A large home-appliance brand needs a robot vacuum and mop for homes with hard floors, rugs and pets. Owners want floors swept, vacuumed and wiped while they are out, under beds and sofas and along skirting boards. The robot finds its way with a turning laser scanner and returns by itself to the brand's own dock, which already exists.

Owners empty the dust, fill the water, wash the mop and clear hair from the brushes by hand, without tools. The robot must not wet the floor while it is parked. Worn brushes and a tired battery must be replaceable. The brand renews the contract every year, so it expects bought parts to have a second source wherever one exists.

The maker is an appliance firm with moulding, press, board and assembly lines and a tool room. Its suppliers cast, forge, turn, extrude, sinter and coat, and sell motors, cells, optics and fasteners.

| Item | Target or limit |
|---|---|
| Yearly volume | 1,000,000 |
| Body, bristles apart | 390 mm across, 105 mm high at most |
| Mass, dry | 3.6 kg at most |
| Battery; rated power | 14.8 V nominal; 45 W |
| Run time, lowest setting | 130 min |
| Sealed suction | 3,500 Pa at least |
| Speed | 0.25 m/s at least |
| Dust; water | 0.25 L; 0.15 L at least |
| Door sills | 18 mm |
| Push on furniture before it stops | 5 N at most |
| Dock | two sprung upright bars, 12 mm tall, centred 35 and 61 mm above the floor; 20 V, 1.2 A; infrared beacon at 45 mm |
| Standards | IEC 60335-2-2; laser class 1 to IEC 60825-1 |

The designer's answer:

**What floor and furniture ask**

I plan for 3.2 kg, or 31.4 N. Deep carpet may drag with a fifth of that, 6.3 N. A bevelled sill of 30 degrees asks 31.4 × 0.5 = 15.7 N for a moment. Running on the lowest setting for 130 minutes and fitting under low furniture pull against each other: cells, wheels and dust all want height.

**Box, scanner and blower all want the middle**

The box holds dust above and water below, and lifts out through a lid. It sits between the wheels, right behind the roller, so the dirt's path is short. A scanner in the centre would see evenly all round, but its 92 mm opening would stand over the box. Moving the box behind it adds about 66 mm of dirt duct, with the roller where it is. So the scanner goes 100 mm behind the centre, with the duct and part of the blower under it.

A drawer from the rear loses too. The dock's bars need a fixed wall, and the front half moves as the bumper. A 183 mm drawer would take the same rear wall.

Battery, caster and main board fill the nose. The wheel axis lies about 11 mm behind the centre of mass, so the caster stays down without ballast.

**Wheels that pass under the lid**

A 65 mm wheel clears the deck above it by 2.5 mm; a 70 mm wheel would run into the deck. A motor in line with the wheel needs 30.8 mm plus at least 13.5 mm of gears. Even with the wheels 20 mm further out, it would end 9 mm inside the box bay. The motor therefore lies ahead of the wheel, and the gear case outboard of the wheel is also its swing arm.

Four spur stages give 63:1. At 5,600 rpm the tyre does 88 rpm × 0.204 m = 0.30 m/s. The wheel has 0.16 N m running and 0.91 N m stalled. At both tyres together that is worth 9.8 N and, grip permitting, 56 N, against the 6.3 N and 15.7 N above. At stall the last gear pair carries 0.91 / 0.0128 = 71 N, or about 71 / (6 × 0.8 × 0.35) = 42 MPa at the tooth root. Acetal yields near 65 MPa, but damp PA6 near 45, so a jam may spoil the axle gear: the controller must cap the wheel motors' current. A 686 ball bearing and a plain bore in the cover carry the axle.

The arm drops the wheel 25.5 mm. A tension spring pulls 8.6 N on a 39.5 mm lever, which is 6.7 N at the tyre, 51 mm from the pivot. That is less than the weight on the wheel, so the robot settles on fixed stops and keeps belly and mop at their height. The price is that it runs unsprung on flat floors.

**From bristle to filter**

The roller's bristles bite 1 mm into the floor. Its housing floats through about 5.5 mm, so rugs lift it instead of jamming it. A 385 motor through 8.1:1 gives 1,180 rpm and 0.052 N m, or 2.6 N at the bristle tips. The controller cuts it off at 2 A. The motor's gear case is glass-filled nylon because the can runs at about 100 °C.

A silicone skirt joins the floating throat to a fixed hood, and a foam gasket joins the hood to the box. The side brush reaches 77 mm from its axis, past the body's edge. It has 0.032 N m at 173 rpm, or 0.4 N at the tips. A screw would call for a tool at each cleaning, so its TPU hub snaps on: four soft corners in its socket close behind the square end of the spindle, in a groove that two slides mould. They bear on 4 × 0.52 = 2.1 mm², which at 8 MPa in the TPU holds about 17 N. The bought blower gives 4,000 Pa.

**Water only when it is wanted**

A wick would go on wetting the floor while the robot is parked. A small pump in the tank feeds four nozzles over the pad instead. Sprung contacts in the bay floor power it through studs in a dry pocket of the tank.

**A head that turns all day**

One charge means 330 rpm × 130 min = 43,000 turns. Slip rings would wear, so power and data cross by coils and an optical link. A belt of 6.1:1 gives the head 3.1 mN m. The head turns on one 6804 bearing. The range finder is a class 1 module.

**Touching furniture, meeting the dock**

A stamped leaf of 0.4 mm stainless spring steel carries the bumper forward. Each 40 mm arm has about 0.29 N/mm. With 2.8 mm of preload and 3.5 mm of travel, both arms push back with 3.6 N at the end of the stroke.

The rear wall leans in by 5.8 degrees, so an upright dock bar would touch its lower part first. The charging pads therefore stand 1 mm proud of the wall at each bar's lower end. An infrared-clear window at 45 mm faces the beacon, and behind it the receiver stands on the main board's front edge, its lens 45.6 mm above the floor. The robot finds the beacon nose first, then turns and backs on to the bars by scanner and wheel encoders, as the receiver now looks away from the dock.

**A million sets a year**

At this volume nearly every plastic piece is injection moulded, so shapes follow the mould. Walls are mostly 1.8 to 2.4 mm and drafts mostly 0.6 to 1 degree. Many press seats keep a short straight land and are drafted beyond it. Chassis, top shell and inner covers, which surround battery and board, are PC-ABS V0. The box is clear PC, so that dust and water show. Wheel gear cases are acetal, which runs on steel pins without bushes.

The wheel gears alternate acetal and PA6. The roller's first pair and the side brush's middle pair run like on like, because they share gears with the other trains; grease helps, but if a life test shows wear, one gear of each pair must change plastic. Axles are cold headed, contacts and leaf stamped, foams die cut.

**Current and leads**

Four 18650 cells of 3.2 Ah give 14.8 V and 47 Wh. Leads run from the board along the outside of the wheel covers, held by moulded fingers, to fan, scanner, speaker and charging pads. The wheel leads reach their arms 27 mm above the pivots, with a loop for the swing. No lead crosses to the top shell: the scanner lands on five sprung contacts, and the button presses keys on the board.

**Building it and opening it**

Wheel modules, roller unit, brush drive, scanner and box are built on the bench. The units go into the chassis from above, and every lead is plugged before the shell comes down on 11 screws from below. Scanner, cap, box, lid and rear panel follow, then the bumper slides on. Battery, roller, side brush and mop come last. The owner lifts out the box, unclips the mop, pulls off the side brush, and frees the roller with two latches. The battery sits behind two screws.

**Check**

- Volume: not shown. Each piece has a process that suits it, but one set every 31.5 s, day and night, needs moulds and lines still to be counted.
- Body: met as drawn, 350 mm across and 94.5 mm high; with the nose ramp it must stay within 390 mm.
- Mass: met on an estimate of 3.2 kg; to be weighed.
- Battery voltage: met, 14.8 V.
- Rated power: to be tested. Blower 28 W, roller 13 W and side brush 3 W make 44 W before wheels and electronics, so the controller trims the blower as far as it must to hold the sum at 45 W. For 3,500 Pa the blower still takes 28 × (3,500 / 4,000)^1.5 = 23 W, which leaves 45 - 23 - 16 = 6 W for wheels and electronics; whether that is enough is part of the test.
- Run time: to be tested. It allows a mean of 47.4 / 2.17 = 22 W. At full speed roller and side brush take 16 W of that, so the lowest setting must slow them; by how much is to be worked out.
- Suction: 4,000 Pa by the blower's rating, and less when it is trimmed; to be tested at the roller's mouth, behind all the seals.
- Speed: met at nominal voltage, 0.30 m/s. At 12 V, on deep carpet, about 0.26 m/s is left, too near the limit to be sure; if a test falls short, the motors need a faster winding.
- Dust and water: met, about 0.30 L and 0.17 L.
- Sills: missed over 10 mm for square edges and for bevels steeper than about 16 degrees, which meet the guards under the bumper. For the rest the torque is enough; whether caster and tyres climb them is to be tested. The bumper's lower edge and guards must rise above 18 mm, with a ramp behind them that lifts the caster on to the sill. Pushed in, the bumper leaves only 6 mm ahead of the caster, so the body must grow for the ramp, within the 40 mm it has left; the slope has to be worked out, and whether the tyres follow over a square edge is to be tested.
- Push on furniture: 3.6 N worked out for a slow central push; corners, friction and the switches' own springs are to be tested. At 0.30 m/s it is missed: of 0.5 × 3.2 × 0.30² = 0.14 J, the 3.5 mm of travel take at most 0.01 J in the leaf and 31.4 × 0.0035 = 0.11 J by the tyres' grip. The controller must slow the robot near furniture, and the bumper needs more travel for what the scanner misses.
- Dock: bar heights met; the receiver looks out through the window, level with the beacon within 1 mm; charging and homing, with the last stretch driven backwards out of the beacon's sight, to be tested.
- Standards: to be tested.
- No water when parked: missed in part, as away from the dock the damp pad stays on the floor until it is taken off. That stays open: the pad needs a lift, or the brand must say whether removal by hand will do. At the dock a waterproof mat keeps the pad off the floor. It is packed with the robot, is 400 mm wide, lies under the dock and reaches 400 mm out in front of it, so that the whole robot stands on it. Whether the pump's valves hold the tank's head is to be tested; if not, the outlet needs a sprung valve.
- Care without tools: met for box, mop and roller, and for the side brush, which snaps on to its spindle; its grip of about 17 N is to be tested.
- Replaceable brushes and battery: met.
- Second sources: met for cells, bearings, pins and screws; open for blower, range finder, motors, pump, rotary transformer, switches and sensors, whose second makers must be named before release.

There is no stop button and no brake. A key, a bump, a cliff or a fully dropped wheel makes the controller short the wheel motors, so stopping depends on the electronics. If the controller hangs, its watchdog cuts the power to wheels, brushes and blower. A wheel that drops 22 mm cuts it too, or roller and side brush might go on turning beside the hands that lift the robot. This needs no controller: the two drop switches lie in series in the line that holds the motors' power on. How long roller and side brush run on is to be tested.

Still to be designed or chosen, and not in the model below yet:

- Nose ramp, with the raised bumper edge and guards, and the bumper's longer travel: release waits for them.
- Mat: material and thickness are still to be chosen; it can follow, but must be ready for the first sale.

design.py (build123d, millimetres) builds the pieces and their assembly, and ends with product, the parts list, where each made piece names the folder of its shop programs. Its other words: bodies: what moves as one, the first standing still; joins: how the copies of a body hold; joints: a tree, each at 0 in the pose drawn; stops: copies that meet at the end of a range; couples: gears, screws, belts and cables; followers: pushed along until they touch; rolls: how it runs on the floor; springs: their two ends; cables: drawn only; order: each copy with the way it comes from, and how far; show: about six seconds of the product at work; along: threaded on before the wire is fixed; bends: pressed aside as the other moves; limbs: a latch, tab or flap that bends as part of its piece; yearly: how many are made in a year; spec: the ratings, loads, sizes and flows of such a product; drives: what moves each axis. Part 1 of 4:

FILE: design.py
"""A round robot vacuum and mop with a laser scanner. The nose points to -y; the robot's left is +x."""

import math
from functools import cache

from build123d import *


def polar(radius, angle, centre=(0, 0)):
    return centre[0] + radius * math.cos(math.radians(angle)), centre[1] + radius * math.sin(math.radians(angle))


def heading(a, b):
    return math.degrees(math.atan2(b[1] - a[1], b[0] - a[0]))


def between(a, to_a, b, to_b, side):
    """The point to_a from a and to_b from b, on the left (1) or right (-1) of the way from a to b."""
    span = math.dist(a, b)
    return polar(to_a, heading(a, b) + side * math.degrees(math.acos((to_a**2 + span**2 - to_b**2) / (2 * to_a * span))), a)


def both(*points):
    """Each point and its mirror image across the middle plane."""
    return [(side * x, *rest) for x, *rest in points for side in (1, -1)]


def from_nose(radius, angle):
    return polar(radius, angle - 90)


# Body
RADIUS, HEIGHT = 175, 94.5
WALL, THIN = 2.4, 1.8  # shells; covers and cases
DRAFT, LEAST_DRAFT, GRIP = 1, 0.6, 3  # GRIP: the straight land of a moulded press seat
BELLY, FLOOR = 9.4, 12.4  # ground clearance; top of the chassis' floor
BELLY_R, LEDGE_R, LEDGE, SEAT = 156, 167, 19, 21.2  # SEAT: top of the ledge and of every coaming
WAIST, WAIST_R = 29, 173.6  # where the wall starts to lean in
RIM, RIM_R, RIM_IN, RIM_FOOT = 73.5, 169.1, 165.2, (161, 67.3)
LEAN = math.degrees(math.atan((WAIST_R - RIM_R) / (RIM - WAIST)))
BUMPER_END, SHELL_START = -1, 3  # the gap at each side
DECK, PLATFORM, PLATFORM_R, PLATFORM_FOOT_R, PLATFORM_END = 65, 69.9, 135.5, 154, 54.6  # under the lid
DECK_R = 166
TOWERS, TOWER_TOP = [*both((58, -135), (159, 30), (146, 70), (118, 100), (47, 151)), (0, 155)], 40  # shell screws
RIB, FENCE = 1.9, (98.5, -14, 52)  # FENCE: x, front and back of the ribs round the box bay
CROSS_RIBS, LONG_RIBS = (78, 108), [(0, FENCE[2]), *both((38, FENCE[2]), FENCE[:2], (136, 43))]  # in the tail
NOSE_RIBS = [(69, 132, -90)], [(36, -152, -119.5), (46, -148, -119.5), (67.5, -144, -119.5), (93, -128, -90), (115, -108, -59.5)]  # across, along
FINGERS = both((159, -34), (159, -9))  # keep the bundles beside the wheel covers

# Thread-forming screws: pilot, clearance hole, boss
PILOT, CLEAR, BOSS = 2.3, 3.2, 6.2
SMALL_PILOT, SMALL_CLEAR, SMALL_BOSS = 1.75, 2.5, 4.8
EAR, EAR_D = 2, 7.4
WASHER, KEEPER_REACH = 0.8, 3.2  # a large washer laps over a pivot's end; its screw stands this far beyond
LEG, BARB = 1.2, 0.7  # snap legs
FOAM, FOAM_GAP = 2, 1.4  # flat seals, free and fitted

# Lid, rear panel, turret, button
LID_R, LID_EDGE, LID_CROWN, LID_WALL = 157, 70.5, 78, (3.2, 1.9)
DOME_R = (LID_R**2 + (LID_CROWN - LID_EDGE) ** 2) / (2 * (LID_CROWN - LID_EDGE))
SEAM, SEAM_GAP, SEAM_BEVEL = 104.6, 1.1, 1.3
HINGE, HINGE_X, HINGE_WIDTH, HINGE_PIN, LID_OPENS = (115, 63.4), 88, 10, 20, 90  # (y, z)
GOOSENECK, SPOKE_ANGLE, TAIL, HINGE_FOOT, HINGE_SCREW_Y = (13.4, 17), 248, (10, 1.7, 16), 66, 89  # TAIL: length, radius, angle
HINGE_FOOT_T, LID_SPRUE = 2.1, ((0, -4.6), 4.8)
HINGE_HEEL, HINGE_FILLET = 4.4, 2  # the foot grows to its heel in the gooseneck
PANEL_PEGS, PANEL_PEG, PANEL_HOOKS, PANEL_HOOK = both((108, 108.6), (36, 149)), 4, both((66, 136.5), (22, 151)), 6
TURRET, TURRET_HOLE, CAP_D, CAP_EDGE, SLOT = (0, 100), 92, 80, 92.5, (76.5, 85)
POSTS, POST_WIDTH = (56, -56, 180), 5  # degrees from the nose
CAP_SCREWS, FLANGE = both((48, 66), (52, 137)), 2
BUTTON, BUTTON_SIZE = (0, -123.5), (20, 35)
BUTTON_AXIS, BUTTON_ROCK, BUTTON_WING, KEY_OFFSET, TRUNNION_END = 65.9, 3, 9, 14, 15.5

# Bumper
BUMP, BAND, STRIP, STRIP_IN, BULGE = 3.5, 18.5, 15.5, 166.6, 10.5
LIP_R = 158.5
WINDOW, WINDOW_Z, WINDOW_LAND, WINDOW_BEVEL = (31, 14), 45, 3.6, 1.2
NOTCH, NOTCH_R, NOTCH_FLOOR = 32, 165, 66.8  # in the rim, for the finger that lifts the lid
BULGES = [(7.5, 21.5), (-21.5, -7.5), (56, 69.5), (-69.5, -56), (-49, -42)]  # degrees from the nose
STRIP_SCREW_R, STRIP_ANGLES = 170, (-82, -52.5, -24, 24, 52.5, 82)
STRIP_SCREWS = [from_nose(STRIP_SCREW_R, a) for a in STRIP_ANGLES]
PEGS, PEG = both((161, -22)), (3.2, 7)  # they stop the bumper at both ends of its travel
LEAF_T, LEAF_WIDE, LEAF_Y, LEAF_ROOT, LEAF_ARM, LEAF_ANGLE, LEAF_BEND = 0.4, 6, -157.5, 14, 40, 5.5, 2.4
LEAF_KNEE, LEAF_PRELOAD = 10, 4  # radius at each arm's root; degrees by which the free arm stands further out
LEAF_FOOT, LEAF_SCREWS = (26, 10), both((9, -151))
BUMP_SWITCH, BUMP_SWITCH_Z = (78, -135), 24
CLIFFS, CLIFF_R, CLIFF, CLIFF_Z = (-60, -14.5, 14.5, 60), 158, (15, 6.4, 11), 14
CLIFF_CATCH = CLIFF_Z - 1.5

# Rear wall
CONTACT_ZS, CONTACT_R, CONTACT_HALF, CONTACT_WIDE, CONTACT_T = (35, 61), 172, 34, 6, 0.5  # level with the dock's two bars
DOCK_BAR, CONTACT_PROUD, CONTACT_LAND = 12, 1, 2.05  # a pad stands proud of all the wall that its upright bar covers
CARRIER_HALF, CARRIER_TOP, CARRIER_FOOT, CARRIER_SCREWS = 40, 68, WAIST + 0.5, both((22, 161))
VENT, VENT_ROWS, VENT_COLUMNS, VENT_START, VENT_PITCH = (9, 2), (35, 40.5, 46, 51.5, 57), 5, 50, 13
SPEAKER_ANGLE, SPEAKER_R, SPEAKER_Z, SPEAKER = 152, 159, 40, (28, 5)

# Gears: (module, teeth, profile shift, face width)
PINION = (0.5, 12, 0.3, 3.4)
FIRST_GEAR = (0.5, 36, -0.3, 3), (0.5, 12, 0.3, 3.6)
SECOND_GEAR = (0.5, 36, -0.3, 3), (0.6, 14, 0.3, 4.6)
THIRD_GEAR = (0.6, 40, -0.3, 4), (0.8, 13, 0.3, 6.8)
AXLE_GEAR = (0.8, 32, -0.3, 6)
IDLER = (0.6, 24, -0.3, 4)
ROLLER_GEAR = (0.6, 38, 0.3, 4)
BRUSH_GEAR = (0.5, 40, -0.3, 3)
BACKLASH, GEAR_PIN, GEAR_BORE, END_PLAY, PRESS = 0.16, 2, 2.2, 0.2, 0.04  # BACKLASH in modules
MOTOR_SHAFT, SHAFT_FLAT, SHAFT_END = 2, 1.5, 5.5  # D-cut
PIN_FLOOR = 0.6  # shuts each gear pin's hole
# Motors: (can diameter, length, boss diameter, screws apart, thread)
WHEEL_MOTOR, ROLLER_MOTOR = (24.4, 30.8, 6.4, 17, 2), (27.7, 37.8, 10, 16, 2.5)
BRUSH_MOTOR, SCANNER_MOTOR = (24.4, 19, 6.4, 17, 2), (24.4, 12.3, 6, 17, 2)


def centres(a, b):
    return a[0] * (a[1] + b[1]) / 2


# Wheel module; points are (y, z)
TRACK, WHEEL_D, WHEEL_WIDE, RIM_D, TREADS = 240, 65, 20, 56, 22  # the largest wheel that passes under the lid
WHEEL_X = (TRACK - WHEEL_WIDE) / 2
AXLE = (6, WHEEL_D / 2)  # 11 behind the centre of mass, so that the caster stays down
PIVOT, PIVOT_PIN, PIVOT_X, DROP = (-45, 19.1), (4, 50), 100.8, 28
WHEEL_STAGES = [(PINION, FIRST_GEAR[0]), (FIRST_GEAR[1], SECOND_GEAR[0]), (SECOND_GEAR[1], THIRD_GEAR[0]), (THIRD_GEAR[1], AXLE_GEAR)]
WHEEL_SHAFTS = [(-42, 37.6)]
WHEEL_SHAFTS.append(polar(centres(*WHEEL_STAGES[0]), 10, WHEEL_SHAFTS[0]))
WHEEL_SHAFTS.append(polar(centres(*WHEEL_STAGES[1]), 0, WHEEL_SHAFTS[1]))
WHEEL_SHAFTS += [between(WHEEL_SHAFTS[2], centres(*WHEEL_STAGES[2]), AXLE, centres(*WHEEL_STAGES[3]), -1), AXLE]
CASE_X, CASE_RIM, CASE_BOSS_X = 131.5, 145, 126.8
WHEEL_PIN = (132.15, 14)  # where the gear pins start, and their length
WHEEL_GEAR_X = (133.6, 133.8, 137.2, 144.6, 134)  # first face of the pinion and of each gear
CASE_ROOM = [(*p, r) for p, r in zip([*WHEEL_SHAFTS, PIVOT], (13.2, 10.4, 10.4, 13.4, 14.6, 2.4))]
CASE_SCREWS = [(-29, 22), (-5.5, 45), (-51, 36)]
# The horn tapers so that one flank stands upright at each end of the swing
HORN, HORN_WIDE, HORN_T = polar(40.7, 90 + DROP / 2, PIVOT), 4.4, 2.6
HORN_ROOT, HORN_FILLET, HORN_REACH = polar(25, 90 + DROP / 2, PIVOT), 4, PIVOT[0] - HORN[0] + HORN_WIDE / 2
STOP_RIB = 1.6  # under the wheel cover's roof, over the axle
SPRING_X, SPRING_D, SPRING_WIRE, SPRING_LENGTH, SPRING_FREE, SPRING_COILS = CASE_RIM - HORN_T / 2, 6, 0.7, 76, 48, 52
SPRING_Y = HORN[0] + HORN_WIDE / 2 + 1.95
WELL = (106.2, 150.4, -60.2, 44)  # outside of coaming and cover
ROOF, HUMP, HUMP_X = 55.2, 67.3, 134
WELL_SCREWS = [(114, 47.6), (154, 16), (128, -63.8)]
# Close to the pivot the case sinks 3.7 in the arm's whole swing; the switch trips after 2.7, with the wheel 22 down
DROP_SWITCH, DROP_SWITCH_SIZE, DROP_TRAVEL = (137, PIVOT[0] + 8), (5.8, 12.8, 8.5), 4.2
AXLE_HEAD, AXLE_STEPS = (9, 4), [(6, 19.3), (5, 27.8), (4, 32.4)]  # hexagon; (diameter, reach from the head)
AXLE_JOURNAL = 6.005  # k5 in the 686 bearing

# Caster
CASTER, CASTER_R, CASTER_TOP, CASTER_NECK, CASTER_SOCKET = (0, -140), 17, 22.8, 28, 38
TRAIL, CASTER_ROLLER = 6, (20, 16)
CUP_TOP = CASTER_NECK + 3.4

# Battery and main board
BATTERY, BATTERY_BOX, BATTERY_ROOF = (136, 36.8, 19), (-70.5, 70.5, -120.6, -78.7), 33.4
BATTERY_Y = (BATTERY_BOX[2] + BATTERY_BOX[3]) / 2
BATTERY_SCREWS, BATTERY_SEAT, BATTERY_Z = both((74.5, BATTERY_Y)), 12, FLOOR - 0.2
BATTERY_PLUG, BATTERY_PLUG_Z, BATTERY_POLES, PLUG_EAR, POLE_PITCH = (-30, -86), 38.8, 7, 12.5, 2
BATTERY_PLUG_SCREWS = [(BATTERY_PLUG[0] + x, BATTERY_PLUG[1]) for x in (-PLUG_EAR, PLUG_EAR)]
SKIDS, SKID_Z = (-42, -14, 14, 42), 4.6  # ramps under the cover, which lead a sill on to the roller guard
BOARD_Z, BOARD_T = 42, 1.6
BOARD_EDGE = [(88, -94, 3), (88, -131, 3), (48, -152, 3), (20, -159, 3)]
BOARD_SCREWS, BOARD_RESTS, BOARD_TOWER_HOLE = both((62, -106), (28, -143)), both((13, -117)), 9
KEYS = [(BUTTON[0], BUTTON[1] + k * KEY_OFFSET) for k in (-1, 1)]
KEY_HEIGHT, KEY_TRAVEL = 5, 0.9
RECEIVER, RECEIVER_SIZE = (0, -156), (7, 4, 4)  # sees the dock's beacon through the bumper's window
BOARD_PORTS, BOARD_PORT = both((41, -138)), 8  # the front cliff sensors' leads pass through
RADIO, RADIO_SOCKET = (22, -122), (6, 7.1, 2.4)  # the module, and the coax socket on it
ANTENNA, ANTENNA_R, ANTENNA_ANGLE, ANTENNA_Z = (24, 9, 0.6), 160.8, 40, 53  # on a fin in the nose, clear of all metal
PLUG_HEIGHT = {2.5: 7, 2: 6, 1.25: 4.3}  # upright JST XH, PH and GH sockets, by pitch
PLUGS = {  # x, y, poles, pitch, turn
    "battery": (-45.5, -100, BATTERY_POLES, 2.5, 0), "brush": (-28, -100.5, 2, 2, 0), "box": (-14, -99.5, 3, 1.25, 0), "roller": (15, -100.5, 2, 2, 0),
    "charge": (72, -101.5, 2, 2.5, 90), "pump": (71.5, -112.5, 2, 2, 90), "speaker": (71.5, -123, 2, 1.25, 90),
    "fan": (-71.5, -103.5, 4, 2, 90), "scanner": (-71.5, -118, 5, 1.25, 90),
    **{f"{hand} {name}": (side * x, *rest) for hand, side in (("left", 1), ("right", -1)) for name, x, *rest in (
        ("wheel", 82, -104.5, 6, 2, 90), ("drop", 83, -117.5, 2, 1.25, 90), ("bump", 83, -126, 3, 1.25, 90), ("cliff", 71.5, -132, 3, 1.25, 90),
        ("front cliff", 41, -127.5, 3, 1.25, 0))},
}

# Roller unit; points are (y, z)
ROLLER, ROLLER_D, ROLLER_TUBE, ROLLER_HALF, BRISTLE_HALF = (-52, 19), 40, 19.6, 73.2, 68.5  # the bristles bite 1 into the floor
ROLLER_ANGLE, BLADE_R, BLADE_T, BLADE_RIB, BLADE_KEYS, COLLAR = 60, 19.5, 1.5, (13.8, 2), 7, (15, 2.7)  # COLLAR: radius and root of a hair guard
TUFTS, TUFT_PITCH, TUFT_SWEEP, TUFT_HOLE, RIDGE = 15, 4.4, 6, (2.6, 3.4), (4.8, 12.4)  # TUFTS to each side of the V's point; RIDGE: width, top
FLOAT, FLOAT_SINK, FLOAT_RISE, FLOAT_ARMS, FLOAT_STUB = (-88, 38), 1.5, 7, ((-50, -1), (16, 1)), (4, 6.5)
TUNNEL_R, TUNNEL_HALF, APRON, APRON_ENDS = 23, 77.3, (6.5, 8.5), (-76.2, -16)
THROAT, THROAT_SLOPE = (-36, 36, -33, -20), 2.9  # slopes are given as y + z
ROLLER_STAGES = [(PINION, SECOND_GEAR[0]), (SECOND_GEAR[1], IDLER), (IDLER, ROLLER_GEAR)]
ROLLER_SHAFTS = [(-76, 48.5)]
ROLLER_SHAFTS.append(polar(centres(*ROLLER_STAGES[0]), -75, ROLLER_SHAFTS[0]))
ROLLER_SHAFTS += [between(ROLLER_SHAFTS[1], centres(*ROLLER_STAGES[1]), ROLLER, centres(*ROLLER_STAGES[2]), 1), ROLLER]
ROLLER_GEAR_X, ROLLER_CASE_RIM, ROLLER_PIN = (79.4, 79.6, 83, 87), 87.4, (77.95, 12)
ROLLER_SCREWS, ROLLER_COVER_SCREW = [(-26, 13), (-53.5, 45.5)], (-79, 57)
ROLLER_ROOM = [(*p, r) for p, r in zip([*ROLLER_SHAFTS, *ROLLER_SCREWS], (11.4, 10.4, 8.6, 13, 1.7, 1.7))]
DRIVE_HEX, DRIVE_DEPTH = 6.8, 4
GUARD, GUARD_HALF, OPENING = 4.3, 88, (-75, 75, -68.5, -35)
LATCH_X, LATCH_Y, LATCH_WIDE, LATCH_TONGUE, GUARD_HOOKS, GUARD_PEGS = 46, -23, 6, 3.4, (-40, 40), both((74.2, -20))
FINGER_WELL, LATCH_CATCH = (53, 69.5), 12.5  # x of the well beside each latch, and the top of its roof
SCRAPER, SCRAPER_SLOPE, SCRAPER_ROOT = (146, 10, 1), 19, -28
HOOD_HALF, HOOD_BACK, HOOD_FRONT, HOOD_TOP, HOOD_SLOPE, HOOD_SCREWS = 93.6, -10, -46, 53, 16, both((99.5, -16))
MOUTH_GASKET = (84, 29.6, 2.5)

# Side brush
BRUSH, BRUSH_ANGLE, BRUSH_R, BRUSH_ARM, BRUSH_Z = (-104, -114), -75, 77, 42, (4, 9.4)
BRUSH_STAGES = [(PINION, FIRST_GEAR[0]), (FIRST_GEAR[1], FIRST_GEAR[0]), (FIRST_GEAR[1], BRUSH_GEAR)]
BRUSH_SHAFTS = [BRUSH]
for stage, way in zip(reversed(BRUSH_STAGES), (60, 150, 125)):
    BRUSH_SHAFTS.insert(0, polar(centres(*stage), way, BRUSH_SHAFTS[0]))
BRUSH_GEAR_Z, BRUSH_CASE_RIM, BRUSH_PIN = (33.8, 33.6, 30.1, 23.5), 34, (21.15, 14)
BRUSH_SCREWS, BRUSH_SQUARE, BRUSH_BUSH = [(-85, -115), (-96, -84)], 4.2, (6, 9, 12)
BRUSH_GROOVE, BRUSH_NECK = (5.9, 6.7), 4.4  # the side brush snaps in here: bottom and top, and the spindle's diameter between them
BRUSH_ROOM = [(*p, r) for p, r in zip([*BRUSH_SHAFTS, *BRUSH_SCREWS], (11, 10.2, 10.2, 11, 1.9, 1.9))]

# Scanner
ROTOR_D, ROTOR_TOP, ROTOR_ANGLE, EYES, EYE_D, EYE_Z = 68, 89.8, 14, 32, 12.5, 83.4
POCKET_FLOOR, BASE_Z, BEARING_Z, TABLE_TOP, BELT_Z, BELT_D = 54.5, 57, 60, 69, 62, 1.5
DRUM_D, PULLEY_D, SCANNER_MOTOR_AT = 62.6, 9, (52, 108)
SCANNER_SCREWS, ROTOR_SCREWS = [(-30, 129), (-30, 71), (38, 78), (33, 131)], [from_nose(25, a) for a in (0, 120, 240)]
SCANNER_PLAN = [(*TURRET, 38), (*SCANNER_MOTOR_AT, 14), *[(*p, 4.2) for p in SCANNER_SCREWS]]
FINDER_PEGS, FINDER_TOP, BOND, COIL_PADS_Z = both((20, -6)), ROTOR_TOP - 2.2, 0.1, 53  # BOND: the play that epoxy fills
CROWN_R, CROWN_T, CROWN_TOP, CROWN_TEETH, FORK, FORK_GAP = 23.6, 1.2, 62.6, 15, (4.4, 8.4), 2.6  # the encoder's teeth, and the fork that reads them
SCANNER_POLES, SCANNER_PLUG_Z, SCANNER_PLUG_SCREWS = 5, 45.5, both((10.5, TURRET[1] + 8))

# Fan and duct
FAN, FAN_D, FAN_Z, FAN_HIGH, FAN_INLET, FAN_ANGLE, FAN_EAR_Z = (-60, 104), 84, 26.5, 18.3, 28, 30, 33
FAN_SCREWS = [polar(46, a, FAN) for a in (20, 165, 230)]
DUCT_FACE, DUCT_HALF, DUCT_TOP, RISER_TOP = 47.9, 41, 25.2, 62
DUCT_PLAN = [(-DUCT_HALF + 4, DUCT_FACE + 4, 4), (DUCT_HALF - 4, DUCT_FACE + 4, 4), (DUCT_HALF - 4, 66, 4), (*FAN, 27)]
DUCT_SCREWS = [(44.6, 60), (6.5, 96), (-61.5, 63.2)]
OUTLET = (-34, 34, 40, 58)  # x and z

# Box and mop
BAY = (-95, 95, -42.4, 47.8)
BOX, BOX_RIM, BOX_FOOT, BOX_LIP, BOX_SLOPE, TANK_FRONT, TANK_TOP = (-91.4, 91.4, -40, 45.6), 65, 14.6, 1.3, 18.5, -9.2, 35.2
BOX_LID_Z, FILLER, FILLER_D = BOX_RIM + FOAM_GAP, (77, 31), 14
OUTLETS, DRAINS, GALLERY_TOP = both((17, 28), (55, 28)), both((82, 28)), 17.2
PUMP_AT, PUMP_Z, PUMP_HIGH, TANK_FEET = (-36, 28), GALLERY_TOP + 4, 12, both((84.5, -1), (84.5, 37))
PUMP_PLUG, PUMP_BLOCK, PUMP_BLOCK_Z, PUMP_CONTACT_Z, PUMP_POCKET = (71, 36.5), (13, 4), FLOOR - 1.4, 20.2, (17, 8)
PUMP_CONTACTS = [(PUMP_PLUG[0] + x, PUMP_PLUG[1]) for x in (-3.5, 3.5)]
MAGNET_AT, HALL_AT, HALL, FILTER = (-85.5, 8), (-95.2, 8), (2.6, 10, 12), (84, 9, 29)
CATCH_Y, CATCH_WIDE, CATCH_ROOT, CATCH_TIP, LUG_TIP = 30, 14, 40, 92.8, 93.6  # the bay's sprung tongues, and the box's lugs that they hold down
BOX_MIDDLE, WEIR_TOP = 3, 55
MOP_R, MOP_FRONT, MOP_PAD, MOP_HOOKS, MOP_HOOK = 161, 20, (3, 4), both((128, 66), (28, 142)), 5  # MOP_PAD: fitted and free

ACROSS, AHEAD = Plane.YZ, Plane.XZ  # sketches in (y, z) grow along +x, those in (x, z) along -y


# ---- Sketches and features ----


def outline(*points):
    """A polygon; a third number rounds that corner."""
    with BuildSketch() as sketch:
        Polygon(*[p[:2] for p in points], align=None)
        for p in points:
            if len(p) > 2 and p[2]:
                fillet(sketch.vertices().sort_by_distance((*p[:2], 0))[0], p[2])
    return sketch.sketch


def oblong(x0, x1, y0, y1, r=0, grow=0):
    (x0, x1), (y0, y1) = sorted((x0, x1)), sorted((y0, y1))
    with BuildSketch() as sketch:
        with Locations(((x0 + x1) / 2, (y0 + y1) / 2)):
            if r:
                RectangleRounded(x1 - x0 + 2 * grow, y1 - y0 + 2 * grow, r)
            else:
                Rectangle(x1 - x0 + 2 * grow, y1 - y0 + 2 * grow)
    return sketch.sketch


def tiles(points, width, depth, r=0):
    with BuildSketch() as sketch:
        with Locations(*points):
            add(oblong(-width / 2, width / 2, -depth / 2, depth / 2, r))
    return sketch.sketch


def discs(points, d):
    with BuildSketch() as sketch:
        with Locations(*points):
            Circle(d / 2)
    return sketch.sketch


def disc(d, at=(0, 0)):
    return discs([at], d)


def pills(points, width, depth):
    with BuildSketch() as sketch:
        with Locations(*points):
            SlotOverall(max(width, depth), min(width, depth), rotation=0 if width > depth else 90)
    return sketch.sketch


def hexagon(flats):
    with BuildSketch() as sketch:
        RegularPolygon(flats / 2, 6, major_radius=False)
    return sketch.sketch


def sector(inner, outer, start, end, r=0):
    """Part of a ring about the body's axis, between two angles from the nose."""
    with BuildSketch() as sketch:
        with BuildLine():
            for radius in (inner, outer):
                CenterArc((0, 0), radius, start - 90, end - start)
            for angle in (start, end):
                Line(from_nose(inner, angle), from_nose(outer, angle))
        make_face()
        if r:
            fillet(sketch.vertices(), r)
    return sketch.sketch


def hull(circles, grow=0):
    """The outline of a belt laid round circles (x, y, radius)."""
    circles, chain = [(x, y, r + grow) for x, y, r in circles], []
    for step in range(360):
        u, v = polar(1, step + 0.5)
        far = max(circles, key=lambda c: c[0] * u + c[1] * v + c[2])
        if far not in chain[-1:]:
            chain.append(far)
    chain = chain[:-1] if chain[0] == chain[-1] else chain
    runs = list(zip(chain, chain[1:] + chain[:1]))
    normals = [heading(a, b) - math.degrees(math.acos((a[2] - b[2]) / math.dist(a[:2], b[:2]))) for a, b in runs]
    with BuildSketch() as sketch:
        with BuildLine():
            for k, (a, b) in enumerate(runs):
                CenterArc(a[:2], a[2], normals[k - 1], (normals[k] - normals[k - 1]) % 360)
                Line(polar(a[2], normals[k], a), polar(b[2], normals[k], b))
        make_face()
    return sketch.sketch


def teeth(module, count, shift, _width):
    """Involute teeth of 20 degrees, the first on +x."""
    pressure = math.radians(20)
    base, root, tip = module * count / 2 * math.cos(pressure), module * (count / 2 - 1.25 + shift), module * (count / 2 + 1 + shift)
    foot = base if base > root + 0.05 else max(root, base - 0.05)

    def half(radius):
        roll = math.acos(min(1, base / radius))
        thick = (math.pi / 2 + 2 * shift * math.tan(pressure) - BACKLASH / 2) / count
        return math.degrees(thick + math.tan(pressure) - pressure - math.tan(roll) + roll)

    with BuildSketch() as sketch:
        with BuildLine():
            edges = []
            for middle in (360 * k / count for k in range(count)):
                for side in (-1, 1):
                    flank = [polar(r, middle + side * half(r)) for r in (foot, (foot + tip) / 2, tip)]
                    edges.append(Edge.make_three_point_arc(*flank))
                    if foot > root:
                        edges.append(Edge.make_line(flank[0], polar(root, middle + side * half(foot))))
                edges.append(Edge.make_line(polar(tip, middle - half(tip)), polar(tip, middle + half(tip))))
                edges.append(Edge.make_line(polar(root, middle + half(foot)), polar(root, middle + 360 / count - half(foot))))
            add(edges)
        make_face()
    return sketch.sketch


def prism(sketch, start, end, draft=0, on=Plane.XY):
    """The sketch drawn from start to end along the plane's normal, narrowing by draft as it goes."""
    with BuildPart() as solid:
        extrude(sketch, abs(end - start), taper=draft)
    part = solid.part if solid.part.center().Z * (end - start) > 0 else solid.part.mirror(Plane.XY)
    return on.offset(start).location * part


def turned(profile, at=(0, 0), on=Plane.XY):
    """A profile in (radius, height) turned about the plane's normal."""
    with BuildPart() as solid:
        revolve(Plane.XZ * profile, Axis.Z)
    return on.location * Pos(*at) * solid.part


def pad(*args, **words):
    add(prism(*args, **words))


def pocket(*args, **words):
    add(prism(*args, **words), mode=Mode.SUBTRACT)


def trim(*args, **words):
    add(prism(*args, **words), mode=Mode.INTERSECT)


def cut(*solids):
    add(list(solids), mode=Mode.SUBTRACT)


def bosses(points, root, top, d=BOSS, pilot=PILOT, depth=None, on=Plane.XY):
    """Screw bosses, d across at the top, each with a cored pilot hole and its lead-in; deep pilots are drafted too."""
    way, high, lean = math.copysign(1, top - root), abs(top - root), math.tan(math.radians(LEAST_DRAFT))
    deep = depth or high
    floor, mouth, taper = top - way * deep, pilot / 2 + 0.05 * (deep > 9), deep * lean * (deep > 9)
    bore = [(mouth + 0.3, top), (mouth, top - way * 0.3), (mouth - taper, floor), *([(0, floor), (0, root)] if depth else [])]
    boss = turned(outline((d / 2 + high * lean, root), (d / 2, top), *bore))
    add([on.location * Pos(*p) * boss for p in points])


def run_in(point, wall, d):
    """A tongue from a screw's place to the nearest wall."""
    foot = wall.wire().closest_points((*point, 0))[0]
    return hull([(*point, d / 2), (foot.X, foot.Y, d / 2)])


def lugs(points, coaming):
    """Bosses on the chassis' floor, each run into the coaming beside it."""
    add([prism(run_in(p, coaming, BOSS + 0.2), FLOOR, SEAT, LEAST_DRAFT) for p in points])
    pocket(discs(points, PILOT), FLOOR, SEAT)
    pocket(discs(points, PILOT + 0.6), SEAT, SEAT - 0.3, 45)


def ears(points, wall):
    """The ears by which a cover is screwed on its coaming; wall is the cover's outline."""
    room = offset(wall, -THIN / 2, mode=Mode.PRIVATE)
    add([prism(run_in(p, wall, EAR_D) - room - disc(CLEAR, p), SEAT, SEAT + EAR) for p in points])


def snap_leg(face, side, root, catch, barb=BARB):
    """The section of a leg that springs in behind a wall's edge at catch; its barb points to side, and lets go on a 45 degree ramp."""
    way = math.copysign(1, catch - root)
    return outline(*[(face + side * u, v) for u, v in ((-LEG, root), (0, root), (0, catch), (barb, catch + way * barb), (barb, catch + way * (barb + 0.3)),
                                                      (-0.2, catch + way * 3), (0.15 - LEG, catch + way * 3))])


def shaft_section(tight=0):
    """The D-cut end of a motor's shaft."""
    with BuildSketch() as sketch:
        Circle((MOTOR_SHAFT - tight) / 2)
        add(oblong(SHAFT_FLAT - (MOTOR_SHAFT + tight) / 2, MOTOR_SHAFT, -MOTOR_SHAFT, MOTOR_SHAFT), mode=Mode.SUBTRACT)
    return sketch.sketch


def motor_screws(at, motor, toward):
    """A motor's two face screws lie across the line to the gear that it drives."""
    return [polar(motor[3] / 2, heading(at, toward) + side * 90, at) for side in (1, -1)]


def motor_seat(at, motor, toward, face, inside, on=Plane.XY, sunk=True):
    """Pilot bore and screw holes in a wall that has the motor on face."""
    screws, thread = motor_screws(at, motor, toward), motor[4]
    pocket(disc(motor[2] + 0.1, at), face, inside, on=on)
    pocket(discs(screws, thread + 0.2), face, inside, on=on)
    if sunk:
        pocket(discs(screws, 2.24 * thread), inside, inside + math.copysign(0.62 * thread - 0.1, face - inside), 45, on)


def slope(total, thick=200):
    """In (y, z): all that lies under the 45 degree line y + z = total."""
    return outline((-100, total + 100), (100, total - 100), (100 - thick, total - 100), (-100 - thick, total + 100))


def wall_radius(z):
    return WAIST_R - (z - WAIST) * math.tan(math.radians(LEAN))


def dome_height(radius):
    return LID_CROWN - DOME_R + math.sqrt(DOME_R**2 - radius**2)


def poles(count):
    return [POLE_PITCH * (k - (count - 1) / 2) for k in range(count)]


def around(radius, angle):
    """A place on the body's rim, its -y pointing outward."""
    return Rot(0, 0, angle) * Pos(0, -radius)


# ---- Chassis ----

FLOAT_KEEPERS = [(x + side * (FLOAT_STUB[1] + KEEPER_REACH), FLOAT[0]) for x, side in FLOAT_ARMS]
FLOAT_KEEPER_Z = FLOAT[1] + FLOAT_STUB[0] / 2 + 0.15
BUMP_SCREW, BUMP_PEG = 6, -2.7  # along y from the switch's origin
BUMP_SCREWS, BUMP_PEGS = (both((BUMP_SWITCH[0], BUMP_SWITCH[1] + y)) for y in (BUMP_SCREW, BUMP_PEG))
OUTLET_SEAT = BOX_FOOT - THIN - FOAM_GAP
PIVOT_BORE, PIVOT_END = PIVOT_PIN[0] + 0.1, PIVOT_X + PIVOT_PIN[1]
ANTENNA_PLANE = Plane(around(ANTENNA_R, ANTENNA_ANGLE) * Pos(0, 0, SEAT) * Rot(LEAST_DRAFT - 90, 0, 0))  # the fin's inner face; y runs down


def cradle(y, z, d, top):
    """In (y, z): a notch with a round floor that a pin of diameter d is laid in from the side of top."""
    return hull([(y, z, d / 2), (y, top, d / 2)])


def well(side, grow=0, r=5):
    return oblong(side * WELL[0], side * WELL[1], *WELL[2:], r + grow, grow)


def let_in(plan, top=SEAT, on=Plane.XY):
    """A block through the tub's wall: drafted upward inside it, and downward where it stands out under the ledge."""
    with BuildPart() as block:
        pad(offset(plan, 0.2, mode=Mode.PRIVATE), FLOOR, top, LEAST_DRAFT, on)
        trim(disc(2 * BELLY_R + 0.6), FLOOR, top)
        pad(plan, top, BELLY if top == SEAT else FLOOR, LEAST_DRAFT, on)
    return block.part


def chassis_tub():
    """The nose is a shallow tub with a ledge for the bumper; the tail rises to meet the shell."""
    inner = WAIST_R - 2.2
    with BuildPart() as tub:
        add(turned(outline((0, BELLY), (BELLY_R, BELLY, 2), (BELLY_R + 2, LEDGE), (RADIUS, LEDGE), (RADIUS, SEAT),
                           (BELLY_R + 0.2, SEAT), (BELLY_R - 1.8, FLOOR), (0, FLOOR))))
        trim(disc(2 * LEDGE_R, (0, BUMP)), 0, RIM)
        pocket(oblong(-200, 200, SHELL_START, 200), 0, RIM)
        with BuildPart():
            add(turned(outline((0, BELLY), (162, BELLY), (173, 17), (174, SEAT), (WAIST_R, WAIST), (0, WAIST))))
            pocket(oblong(-200, 200, -200, SHELL_START), 0, RIM)
            room = turned(outline((0, FLOOR), (161.3, FLOOR), (inner - 0.8, 18.2), (inner - 0.2, SEAT), (inner, WAIST), (0, WAIST)))
            cut(room - prism(tiles(both((BELLY_R + 9, SHELL_START)), 20, 2 * WALL), 0, SEAT))
        pocket(pills([(x, y + BUMP / 2) for x, y in PEGS], PEG[0] + 1, PEG[1] + BUMP + 0.1), LEDGE, SEAT)
    return tub.part


def battery_compartment():
    """Open below, with the battery's connector, the roller's pivot cradles and two of the board's bosses on its roof."""
    with BuildPart() as box:
        pad(oblong(*BATTERY_BOX, 2), FLOOR, BATTERY_ROOF, LEAST_DRAFT)
        pad(tiles(BATTERY_SCREWS, 13, 13, 3), FLOOR, FLOOR + 3.4)
        pad(discs(BATTERY_SCREWS, SMALL_BOSS + 0.4), FLOOR, SEAT - 1)
        pocket(discs(BATTERY_SCREWS, SMALL_PILOT), FLOOR, SEAT)
        pocket(tiles([BATTERY_PLUG], BATTERY_POLES * POLE_PITCH + 2, 8, 1), BATTERY_ROOF - 3, BATTERY_ROOF)
        bosses(BATTERY_PLUG_SCREWS, BATTERY_ROOF, BATTERY_PLUG_Z, SMALL_BOSS, SMALL_PILOT)
        for (x, side), keeper in zip(FLOAT_ARMS, FLOAT_KEEPERS):
            pad(oblong(x + side * 1.9, keeper[0] - side * 2, FLOAT[0] - 3.6, FLOAT[0] + 3.6), BATTERY_ROOF, FLOAT_KEEPER_Z)
            bosses([keeper], BATTERY_ROOF, FLOAT_KEEPER_Z, 7)
            pocket(cradle(*FLOAT, FLOAT_STUB[0] + 0.25, FLOAT[1] + 5), x, x + side * (FLOAT_STUB[1] + 0.2), on=ACROSS)
        bosses(BOARD_SCREWS[:2], BATTERY_ROOF, BOARD_Z)
        pad(discs(BOARD_RESTS, 3.6), BATTERY_ROOF, BOARD_Z, DRAFT)
    return box.part


def tail_ribs():
    """A light grid that stiffens the tail; its first ribs fence in the box bay against spilt water."""
    with BuildPart() as ribs:
        add([prism(tiles([(0, y)], 2 * half, RIB), FLOOR, SEAT, LEAST_DRAFT) for half, y in (FENCE[::2], *[(RADIUS, y) for y in CROSS_RIBS])])
        add([prism(oblong(x - RIB / 2, x + RIB / 2, start, RADIUS), FLOOR, SEAT, LEAST_DRAFT) for x, start in LONG_RIBS])
        add(turned(outline((0, FLOOR), (163, FLOOR), (172, 18), (172.4, SEAT), (0, SEAT))), mode=Mode.INTERSECT)
        pocket(hull(DUCT_PLAN, -THIN / 2), FLOOR, SEAT)
    return ribs.part


def nose_ribs():
    """They lead the knocks on bumper and caster into the battery compartment and the wheel wells."""
    with BuildPart() as ribs:
        add([prism(oblong(x0, x1, y - RIB / 2, y + RIB / 2), FLOOR, SEAT - 1, LEAST_DRAFT) for x0, x1, y in NOSE_RIBS[0]])
        add([prism(oblong(x - RIB / 2, x + RIB / 2, y0, y1), FLOOR, SEAT - 1, LEAST_DRAFT) for x, y0, y1 in NOSE_RIBS[1]])
        add(turned(outline((0, FLOOR), (BELLY_R - 1, FLOOR), (BELLY_R + 1, SEAT), (0, SEAT))), mode=Mode.INTERSECT)
        mirror(about=Plane.YZ)
    return ribs.part


def pivot_sockets():
    """The room under each bridge for the inner end of a pivot pin; it is cored from below."""
    return [prism(cradle(*PIVOT, PIVOT_BORE, 0), side * (PIVOT_X - 0.2), side * WELL[0], on=ACROSS) for side in (1, -1)]


def chassis_fittings():
    """Bosses, fingers and holders, none of which pierces the floor."""
    with BuildPart() as fittings:
        pad(hull(DUCT_PLAN, 0.1), FLOOR, SEAT, LEAST_DRAFT)
        lugs(DUCT_SCREWS, hull(DUCT_PLAN))
        pocket(hull(DUCT_PLAN, -THIN), SEAT, FLOOR, LEAST_DRAFT)
        bosses([*HOOD_SCREWS, *BRUSH_SCREWS], FLOOR, SEAT)
        bosses(FAN_SCREWS, FLOOR, FAN_EAR_Z, depth=14)
        bosses(BOARD_SCREWS[2:], FLOOR, BOARD_Z, depth=14)
        bosses(BUMP_SCREWS, FLOOR, BUMP_SWITCH_Z, SMALL_BOSS, SMALL_PILOT)
        pad(discs(BUMP_PEGS, 3.6), SEAT, BUMP_SWITCH_Z)
        pad(discs(BUMP_PEGS, 1.9), BUMP_SWITCH_Z, BUMP_SWITCH_Z + 1.5)
        pad(tiles(FINGERS, 2.6, 5, 1), SEAT, 50, LEAST_DRAFT)
        bosses(SCANNER_PLUG_SCREWS, FLOOR, SCANNER_PLUG_Z, SMALL_BOSS, SMALL_PILOT, depth=7)
        bosses(CARRIER_SCREWS, FLOOR, CARRIER_FOOT, depth=14)
        pad(oblong(-ANTENNA[0] / 2 - 1, ANTENNA[0] / 2 + 1, -2.4, 0), SEAT, ANTENNA_Z + ANTENNA[1] / 2 + 0.5, LEAST_DRAFT, Plane(around(ANTENNA_R, ANTENNA_ANGLE)))
        # Holders of the pump's contact block, the box sensor and the speaker
        pad(tiles([PUMP_PLUG], PUMP_BLOCK[0] + 2.6, PUMP_BLOCK[1] + 2.6, 1), FLOOR, PUMP_BLOCK_Z + GRIP, DRAFT)
        pad(tiles([HALL_AT], HALL[0] + 2.8, HALL[1] + 2.8, 1), FLOOR, FLOOR + 6, DRAFT)
        pocket(tiles([HALL_AT], HALL[0] - PRESS, HALL[1]), FLOOR, FLOOR + 6)
        bosses(LEAF_SCREWS, CASTER_NECK, CASTER_TOP + 1.8, SMALL_BOSS, SMALL_PILOT)  # hang in the caster's cup
        on = Plane(around(SPEAKER_R, SPEAKER_ANGLE))
        pad(tiles(both((SPEAKER[0] / 2, 1.3)), 4, 6.4, 1), FLOOR, SPEAKER_Z + 4, LEAST_DRAFT, on)
        pad(tiles([(0, 1.3)], SPEAKER[0], 2), FLOOR, SPEAKER_Z - SPEAKER[0] / 2, LEAST_DRAFT, on)
        pocket(tiles([(0, 1.3)], SPEAKER[0] + 0.1, 2.6 - PRESS), SPEAKER_Z - 9, SPEAKER_Z + 4, on=on)
    return fittings.part


def make_chassis():
    cliffs = [Plane(around(CLIFF_R, angle)) for angle in CLIFFS]
    with BuildPart() as chassis:
        add(chassis_tub())
        with BuildPart():  # blocks that are cored out below
            for side in (1, -1):
                add([let_in(well(side)), let_in(tiles([(side * (PIVOT_END - 2), PIVOT[0])], 7, 8, 1))])
                with BuildPart():  # the bridge that bears the inner end of the pivot pin, and two thirds of the wheel's load
                    pad(arch(PIVOT, PIVOT_BORE / 2 + WALL, FLOOR), side * (PIVOT_X - 3), side * WELL[0], on=ACROSS)
                    trim(oblong(side * (PIVOT_X - 2.2), side * WELL[1], *WELL[2:]), FLOOR, WAIST, LEAST_DRAFT)
            pad(oblong(-HOOD_HALF, HOOD_HALF, HOOD_FRONT, HOOD_BACK, 0, 0.1), FLOOR, SEAT, LEAST_DRAFT)
            add([let_in(tiles([(0, 0)], CLIFF[0] + 4.4, CLIFF[1] + 3, 1), SEAT + 2, on) for on in cliffs])
            add(let_in(disc(17.4, BRUSH)))
            pad(discs(TOWERS, 11), FLOOR, TOWER_TOP + 1, LEAST_DRAFT)
            with BuildPart():  # caster cup and socket; the bumper spring is screwed on its roof
                pad(disc(2 * CASTER_R + 7.6, CASTER), BELLY, CUP_TOP, LEAST_DRAFT)
                pocket(sector(BELLY_R, 180, -20, 20), BELLY, LEDGE)
                pad(disc(8.4, CASTER), CUP_TOP, CASTER_SOCKET, DRAFT)
            add(battery_compartment())
            add([tail_ribs(), nose_ribs()])
            for side in (1, -1):
                lugs([(side * x, y) for x, y in WELL_SCREWS], well(side))
        cut(*[prism(well(side, -THIN), SEAT, FLOOR, LEAST_DRAFT) for side in (1, -1)],
            prism(oblong(2 - HOOD_HALF, HOOD_HALF - 2, BATTERY_BOX[3], HOOD_BACK - 2, 2), SEAT, BELLY, LEAST_DRAFT),
            prism(oblong(*BATTERY_BOX, 0.5, -2), BELLY, BATTERY_ROOF - 2, LEAST_DRAFT),
            prism(disc(2 * CASTER_R + 3.4, CASTER), BELLY, CASTER_NECK, LEAST_DRAFT),
            prism(discs(TOWERS, 7.4), BELLY, TOWER_TOP - WALL, LEAST_DRAFT),
            *[prism(tiles([(0, 0)], CLIFF[0] + 0.2, CLIFF[1] + 0.2), CLIFF_Z, CLIFF_Z + GRIP, on=on) for on in cliffs],
            *[prism(tiles([(0, 0)], CLIFF[0] + 0.6, CLIFF[1] + 0.6), SEAT + 2, CLIFF_Z + GRIP, DRAFT, on) for on in cliffs])
        with BuildPart(mode=Mode.SUBTRACT):
            # Wheel openings; each pivot pin slides in through a channel in the ledge and its two cradles
            add(pivot_sockets())
            for side in (1, -1):
                pad(oblong(side * (WELL[0] + 2.6), side * (WELL[1] - 2.4), PIVOT[0] - 4, WELL[3] - 2.6, 3), BELLY, FLOOR)
                pad(cradle(*PIVOT, PIVOT_BORE, WAIST), side * WELL[0], side * RADIUS, on=ACROSS)
            pad(tiles([(0, BATTERY_Y)], 2 * BATTERY_SCREWS[0][0] + 8.6, 9, 3), BELLY, FLOOR + 1.4)
            pad(disc(4.2, CASTER), CASTER_NECK, CASTER_SOCKET)
            pad(discs(LEAF_SCREWS, SMALL_PILOT), CASTER_NECK, CUP_TOP)
            for on in cliffs:  # windows, with a ledge at each end for the sensor's barbs
                pad(tiles([(0, 0)], CLIFF[0] + 2, CLIFF[1] - 1.4), BELLY, CLIFF_CATCH, DRAFT, on)
                pad(tiles([(0, 0)], CLIFF[0] + 0.2, CLIFF[1] - 1.8), CLIFF_CATCH, CLIFF_Z, on=on)
            pad(disc(13.4, BRUSH), SEAT, BELLY, LEAST_DRAFT)
            pad(disc(46, BRUSH), BELLY, BRUSH_Z[1] + 0.6)  # dish over the side brush's hub
            pad(discs(TOWERS, BOSS + 0.3), TOWER_TOP, TOWER_TOP + 1)
            pad(discs(TOWERS, CLEAR), BELLY, TOWER_TOP)
            # Bay floor: water outlets with seats for their seals, drains; slots for the mop's hooks
            pad(discs(OUTLETS, 5), BELLY, FLOOR)
            pad(discs(OUTLETS, 10.4), OUTLET_SEAT, FLOOR)
            pad(discs(DRAINS, 6), BELLY, FLOOR)
            pad(tiles([(x - math.copysign(1.4, x), y) for x, y in MOP_HOOKS], 3, MOP_HOOK + 0.6), BELLY, FLOOR)
        add(chassis_fittings())
        pocket(hull(DUCT_PLAN, 0.35), SEAT, SEAT - FOAM_GAP)  # seat of the duct's seal
        pocket(tiles([PUMP_PLUG], PUMP_BLOCK[0], PUMP_BLOCK[1] - 2 * PRESS), PUMP_BLOCK_Z, SEAT)  # seat of the contact block, and a groove for its wires
        pocket(oblong(PUMP_PLUG[0] - 1.7, PUMP_PLUG[0] + 1.7, PUMP_PLUG[1], BAY[3] + 1.5), PUMP_BLOCK_Z, SEAT)
    return chassis.part


def make_battery_cover():
    with BuildPart() as cover:
        pad(oblong(*BATTERY_BOX, 0.5, -2.25), BELLY, BATTERY_Z)
        pad(tiles(BATTERY_SCREWS, 8.1, 8.5, 3), BELLY, FLOOR + 1.4)
        pad(tiles([(0, BATTERY_Y)], 2 * BATTERY_SCREWS[0][0], 8.5), BELLY, BATTERY_Z)
        with BuildPart():
            pad(tiles([(x, BATTERY_Y) for x in SKIDS], 2, BATTERY[1]), BELLY, SKID_Z, 2)
            front, back = BATTERY_Y - BATTERY[1] / 2, BATTERY_Y + BATTERY[1] / 2
            trim(outline((front, BELLY), (back - 4, SKID_Z, 6), (back - 0.5, SKID_Z, 2), (back, BELLY)), *BATTERY_BOX[:2], on=ACROSS)
        pocket(discs(BATTERY_SCREWS, 5), BELLY, BATTERY_SEAT)
        pocket(discs(BATTERY_SCREWS, SMALL_CLEAR), BELLY, SEAT)
    return cover.part


# ---- Top shell ----

BUTTON_KEEPERS = both((TRUNNION_END + KEEPER_REACH, BUTTON[1]))
BUTTON_KEEPER_Z = BUTTON_AXIS - 1.65
HINGE_KEEPERS = both(*[(HINGE_X + side * (HINGE_PIN / 2 + KEEPER_REACH), HINGE[0]) for side in (1, -1)])
CATCH_CREST = BOX_FOOT + 0.05 + LUG_TIP - CATCH_TIP
RIM_OUTSIDE = [(RIM_R, RIM, 1.6), (RIM_IN, RIM, 0.8), RIM_FOOT]
RIM_INSIDE = [(RIM_IN + 0.6, RIM - 2.6), (wall_radius(RIM - 2.6) - WALL, RIM - 2.6), (WAIST_R - WALL, WAIST)]


def bay():
    return prism(oblong(*BAY, 5), PLATFORM + 0.1, 0, DRAFT)


def button_hole(play):
    return prism(pills([BUTTON], BUTTON_SIZE[0] + play, BUTTON_SIZE[1] + play), DECK - 1, HEIGHT, LEAST_DRAFT)


def contact_place(z):
    """A charging contact lies on a raised land; its origin is the middle of its back."""
    return Pos(0, wall_radius(z - DOCK_BAR / 2) + CONTACT_PROUD - CONTACT_T, z)


def carrier_gap():
    """The piece of the rear wall that the contact carrier fills."""
    return prism(oblong(-CARRIER_HALF - 0.2, CARRIER_HALF + 0.2, WAIST, CARRIER_TOP + 0.2), -110, -220, on=AHEAD)

def make_top_shell():
    under = DECK - WALL
    with BuildPart() as shell:
        # Rear wall and rim, and the deck that runs on under the bumper
        add(turned(outline((WAIST_R, WAIST), *RIM_OUTSIDE, (RIM_FOOT[0] - 0.4, DECK), (0, DECK), (0, under),
                           (RIM_FOOT[0] + 1.6, under), (RIM_FOOT[0] + 2.1, RIM_FOOT[1] - 0.7), *RIM_INSIDE)))
        pocket(oblong(-200, 200, -200, SHELL_START), 0, HEIGHT)
        with BuildPart():
            pad(disc(2 * DECK_R, (0, BUMP)), under, DECK)
            pocket(oblong(-200, 200, SHELL_START, 200), 0, HEIGHT)
        pad(tiles(both((DECK_R - 2.1, SHELL_START - 8)), 2.2, 14), under, WAIST + 0.5, LEAST_DRAFT)  # backs the bumper gap

        # The deck rises over wheels, box and roller motor
        for sink, mode in ((0, Mode.ADD), (WALL, Mode.SUBTRACT)):
            with BuildPart(mode=mode):
                add(turned(outline((0, DECK - sink), (PLATFORM_FOOT_R, DECK - sink), (PLATFORM_R, PLATFORM - sink), (0, PLATFORM - sink))))
                trim(outline((-200, 0), (PLATFORM_END - sink, 0), (PLATFORM_END - sink, DECK - sink), (PLATFORM_END - sink - 2, PLATFORM + 1), (-200, PLATFORM + 1)),
                     -200, 200, on=ACROSS)

        # Walls of the box bay, cut back over the roller hood, the duct and the pump's wires, and slit into a tongue at each side
        with BuildPart():
            pad(oblong(*BAY, 7.2, 2.2), PLATFORM - 1, FLOOR + 0.3, DRAFT)
            clear = HOOD_SLOPE + 2  # the wheels' encoders swing under this edge
            pocket(outline((-60, 0), (-60, HOOD_TOP + 0.4), (clear - HOOD_TOP, HOOD_TOP + 0.4), (HOOD_BACK + 0.4, clear - HOOD_BACK), (HOOD_BACK + 0.8, 0)),
                   -110, 110, on=ACROSS)
            pocket(oblong(-DUCT_HALF - 9, DUCT_HALF + 4, 40, 60), FLOOR, RISER_TOP + 0.5, DRAFT)
            pocket(tiles([(PUMP_PLUG[0], BAY[3])], 10, 12), FLOOR, SEAT + 7, DRAFT)
            pocket(tiles([HALL_AT], 12, HALL[1] + 5), FLOOR, FLOOR + HALL[2] + 0.1, DRAFT)  # shuts the box sensor in its slot
            pocket(tiles(both(*[(BAY[1], CATCH_Y + side * (CATCH_WIDE / 2 + 1)) for side in (1, -1)]), 12, 2), FLOOR, CATCH_ROOT, LEAST_DRAFT)
        cut(bay())
        for side in (1, -1):  # each tongue's nose: 18 N lift the box past the two
            nose = [(LUG_TIP + 1, BOX_FOOT - 0.95), (CATCH_TIP, CATCH_CREST), (CATCH_TIP, CATCH_CREST + 0.4), (LUG_TIP + 1, CATCH_CREST + 4.4)]
            pad(outline(*[(side * x, z) for x, z in nose]), -CATCH_Y - CATCH_WIDE / 2 + 1, -CATCH_Y + CATCH_WIDE / 2 - 1, on=AHEAD)

        # Ribs that keep the drop switches and the speaker in their seats
        pad(tiles(both(DROP_SWITCH), 1.6, 8), DECK + 1.8, ROOF + DROP_SWITCH_SIZE[2] + 0.1, DRAFT)
        pad(tiles([(0, 1.3)], 1.8, 5), under, SPEAKER_Z + SPEAKER[0] / 2 + 0.1, DRAFT, Plane(around(SPEAKER_R, SPEAKER_ANGLE)))

        # Scanner pocket
        pad(hull(SCANNER_PLAN, 3.2), under, POCKET_FLOOR - 2, DRAFT)
        pocket(hull(SCANNER_PLAN, 1.2), DECK, POCKET_FLOOR, DRAFT)
        pad(discs(SCANNER_SCREWS, SMALL_BOSS + 0.4), POCKET_FLOOR - 4, BASE_Z)
        pocket(discs(SCANNER_SCREWS, SMALL_PILOT), POCKET_FLOOR - 4, BASE_Z)
        pocket(hull([(*TURRET, 7), (*SCANNER_MOTOR_AT, SCANNER_MOTOR[0] / 2 + 1)]), 0, POCKET_FLOOR)  # the coil's pads, the motor and its wires pass through this
        pad(discs(CAP_SCREWS, SMALL_BOSS + 1), under, under - 3.6, DRAFT)
        pad(discs(PANEL_PEGS, PANEL_PEG + 3), under, under - 2, DRAFT)
        pocket(discs(CAP_SCREWS, SMALL_PILOT), 0, DECK)
        pocket(discs(PANEL_PEGS, PANEL_PEG + 0.15), 0, DECK)
        pocket(tiles([(x, y + LEG - 0.1) for x, y in PANEL_HOOKS], PANEL_HOOK + 0.6, 2 * LEG), under, DECK)

        # Hinge pockets and pin cradles
        pits, deep = both((HINGE_X, HINGE[0] - 9.3)), HINGE[1] - GOOSENECK[1] + 0.5
        pad(tiles(pits, HINGE_WIDTH + 4.6, 46.8, 2), under, deep - 1.6, DRAFT)
        pad(tiles(both((HINGE_X, HINGE[0])), HINGE_PIN + 2 * KEEPER_REACH, 6), under, under - 2.6)
        pad(discs(HINGE_KEEPERS, BOSS), under, under - 4.6)
        pocket(tiles(pits, HINGE_WIDTH + 1.3, 43.4, 0.6), DECK, deep, DRAFT)
        way = TAIL[2] - LID_OPENS  # the open lid's tails lie on these wedges
        face = [polar(r, way, polar(TAIL[1] + 0.02, way - 90, HINGE)) for r in (7.6, 17.5)]
        wedge = outline(*face, (HINGE[0] - 2.6, face[1][1]), (HINGE[0] - 0.7, face[0][1]))
        pocket(discs(HINGE_KEEPERS, PILOT), 0, DECK)
        for x in (HINGE_X, -HINGE_X):
            pad(wedge, x - HINGE_WIDTH / 2 - 1, x + HINGE_WIDTH / 2 + 1, on=ACROSS)
            pocket(cradle(*HINGE, 3.15, DECK + 1), x - HINGE_PIN / 2 - 0.2, x + HINGE_PIN / 2 + 0.2, on=ACROSS)

        # Button opening and trunnion seats
        pad(tiles(both((TRUNNION_END, BUTTON[1])), 2 * KEEPER_REACH, 6), PLATFORM - WALL, BUTTON_KEEPER_Z)
        pad(discs(BUTTON_KEEPERS, BOSS), PLATFORM + 0.4, BUTTON_KEEPER_Z)
        pocket(discs(BUTTON_KEEPERS, SMALL_PILOT), BUTTON_KEEPER_Z, PLATFORM + 0.4)
        pocket(cradle(BUTTON[1], BUTTON_AXIS - 0.05, 3.2, BUTTON_AXIS - 3), -TRUNNION_END - 0.2, TRUNNION_END + 0.2, on=ACROSS)
        cut(button_hole(1))

        bosses(TOWERS[:2], DECK + 0.8, TOWER_TOP, depth=14)
        with BuildPart():  # the outer ones run up into the rim
            bosses(TOWERS[2:], RIM, TOWER_TOP, depth=14)
            add(turned(outline((0, WAIST), (RIM_R, WAIST), (RIM_R - 1, RIM - 1.6), (RIM_IN, RIM - 1.6), (RIM_FOOT[0] + 1, RIM_FOOT[1] - 0.4), (RIM_FOOT[0] + 0.6, DECK - 1), (0, DECK - 1))),
                mode=Mode.INTERSECT)

        # Exhaust and speaker slots, and the gap that comes down over the contact carrier
        vents = both(*[(VENT_START + VENT_PITCH * (k + row % 2 / 2), z) for row, z in enumerate(VENT_ROWS) for k in range(VENT_COLUMNS)])
        with BuildPart(mode=Mode.SUBTRACT):
            pad(pills(vents, *VENT), -110, -RADIUS, on=AHEAD)
            add(carrier_gap())
            cut(turned(outline((0, WAIST), (WAIST_R - WALL - 1, WAIST), (RIM_R - WALL - 1, RIM), (0, RIM))))
    return shell.part


def strip_path(start, way, legs, thick):
    """The section of a bent strip. legs: a length, or (degrees to the left, inside radius); start lies on its middle line."""
    left, right, at = [], [], start
    for leg in legs:
        if isinstance(leg, tuple):
            turn, radius = leg[0], leg[1] + thick / 2
            side = math.copysign(90, turn)
            centre = polar(radius, way + side, at)
            for edges, offset in ((left, -side / 180 * thick), (right, side / 180 * thick)):
                edges.append(Edge.make_three_point_arc(*[polar(radius + offset, way - side + turn * f, centre) for f in (0, 0.5, 1)]))
            at, way = polar(radius, way - side + turn, centre), way + turn
        else:
            end = polar(leg, way, at)
            for edges, side in ((left, 90), (right, -90)):
                edges.append(Edge.make_line(polar(thick / 2, way + side, at), polar(thick / 2, way + side, end)))
            at = end
    with BuildSketch() as sketch:
        with BuildLine():
            add([*left, *right, Edge.make_line(left[0] @ 0, right[0] @ 0), Edge.make_line(left[-1] @ 1, right[-1] @ 1)])
        make_face()
    return sketch.sketch


CONTACT_BEND = 1
CONTACT_SWEEP = math.degrees(math.asin((CONTACT_HALF - CONTACT_BEND - CONTACT_T / 2) / CONTACT_R))
CONTACT_FLAT = 1
CONTACT_ARC = CONTACT_SWEEP - math.degrees(CONTACT_FLAT / CONTACT_R)
CONTACT_END = [CONTACT_FLAT, (CONTACT_ARC - 90, CONTACT_BEND), 1.15, (35, CONTACT_BEND), 0.55, (-60, CONTACT_BEND), 3.6]  # a tab that springs out behind the wall
CONTACT_EYE = (1.4, 1.8)  # for the soldered lead: diameter, and distance from the tab's end


def contact_tip():
    """The end of the left tab's middle line, and the way it points."""
    at, way = (0, CONTACT_T / 2), 0
    for leg in [(-CONTACT_ARC, CONTACT_R), *CONTACT_END]:
        if isinstance(leg, tuple):
            side, radius = math.copysign(90, leg[0]), leg[1] + CONTACT_T / 2
            at, way = polar(radius, way - side + leg[0], polar(radius, way + side, at)), way + leg[0]
        else:
            at = polar(leg, way, at)
    return at, way


def make_charging_contact():
    """A fixed pad with a solder eye in each tab; the dock's bars are the sprung side, each on its own."""
    tip, way = contact_tip()
    with BuildPart() as contact:
        pad(strip_path((0, CONTACT_T / 2), 0, [(-CONTACT_ARC, CONTACT_R), *CONTACT_END], CONTACT_T), -CONTACT_WIDE / 2, CONTACT_WIDE / 2)
        pocket(disc(CONTACT_EYE[0]), -1, 1, on=Plane((*polar(-CONTACT_EYE[1], way, tip), 0), z_dir=(*polar(1, way + 90), 0)))
        mirror(about=Plane.YZ)
    return contact.part


def contact_band(z, sink, half, high):
    """Part of a cylinder that lies sink under a contact's back, drafted along y."""
    with BuildPart() as band:
        pad(tiles([(0, 0)], 2 * half, high, 1), 12, -4, LEAST_DRAFT, AHEAD)
        add(Pos(0, -CONTACT_R, -10) * prism(disc(2 * (CONTACT_R - sink)), 0, 20), mode=Mode.INTERSECT)
    return contact_place(z) * band.part


def contact_recesses(sink=CONTACT_LAND):
    """They keep the wall even behind each land."""
    return [contact_band(z, sink, CONTACT_HALF + 1.8, CONTACT_WIDE + 1) for z in CONTACT_ZS]
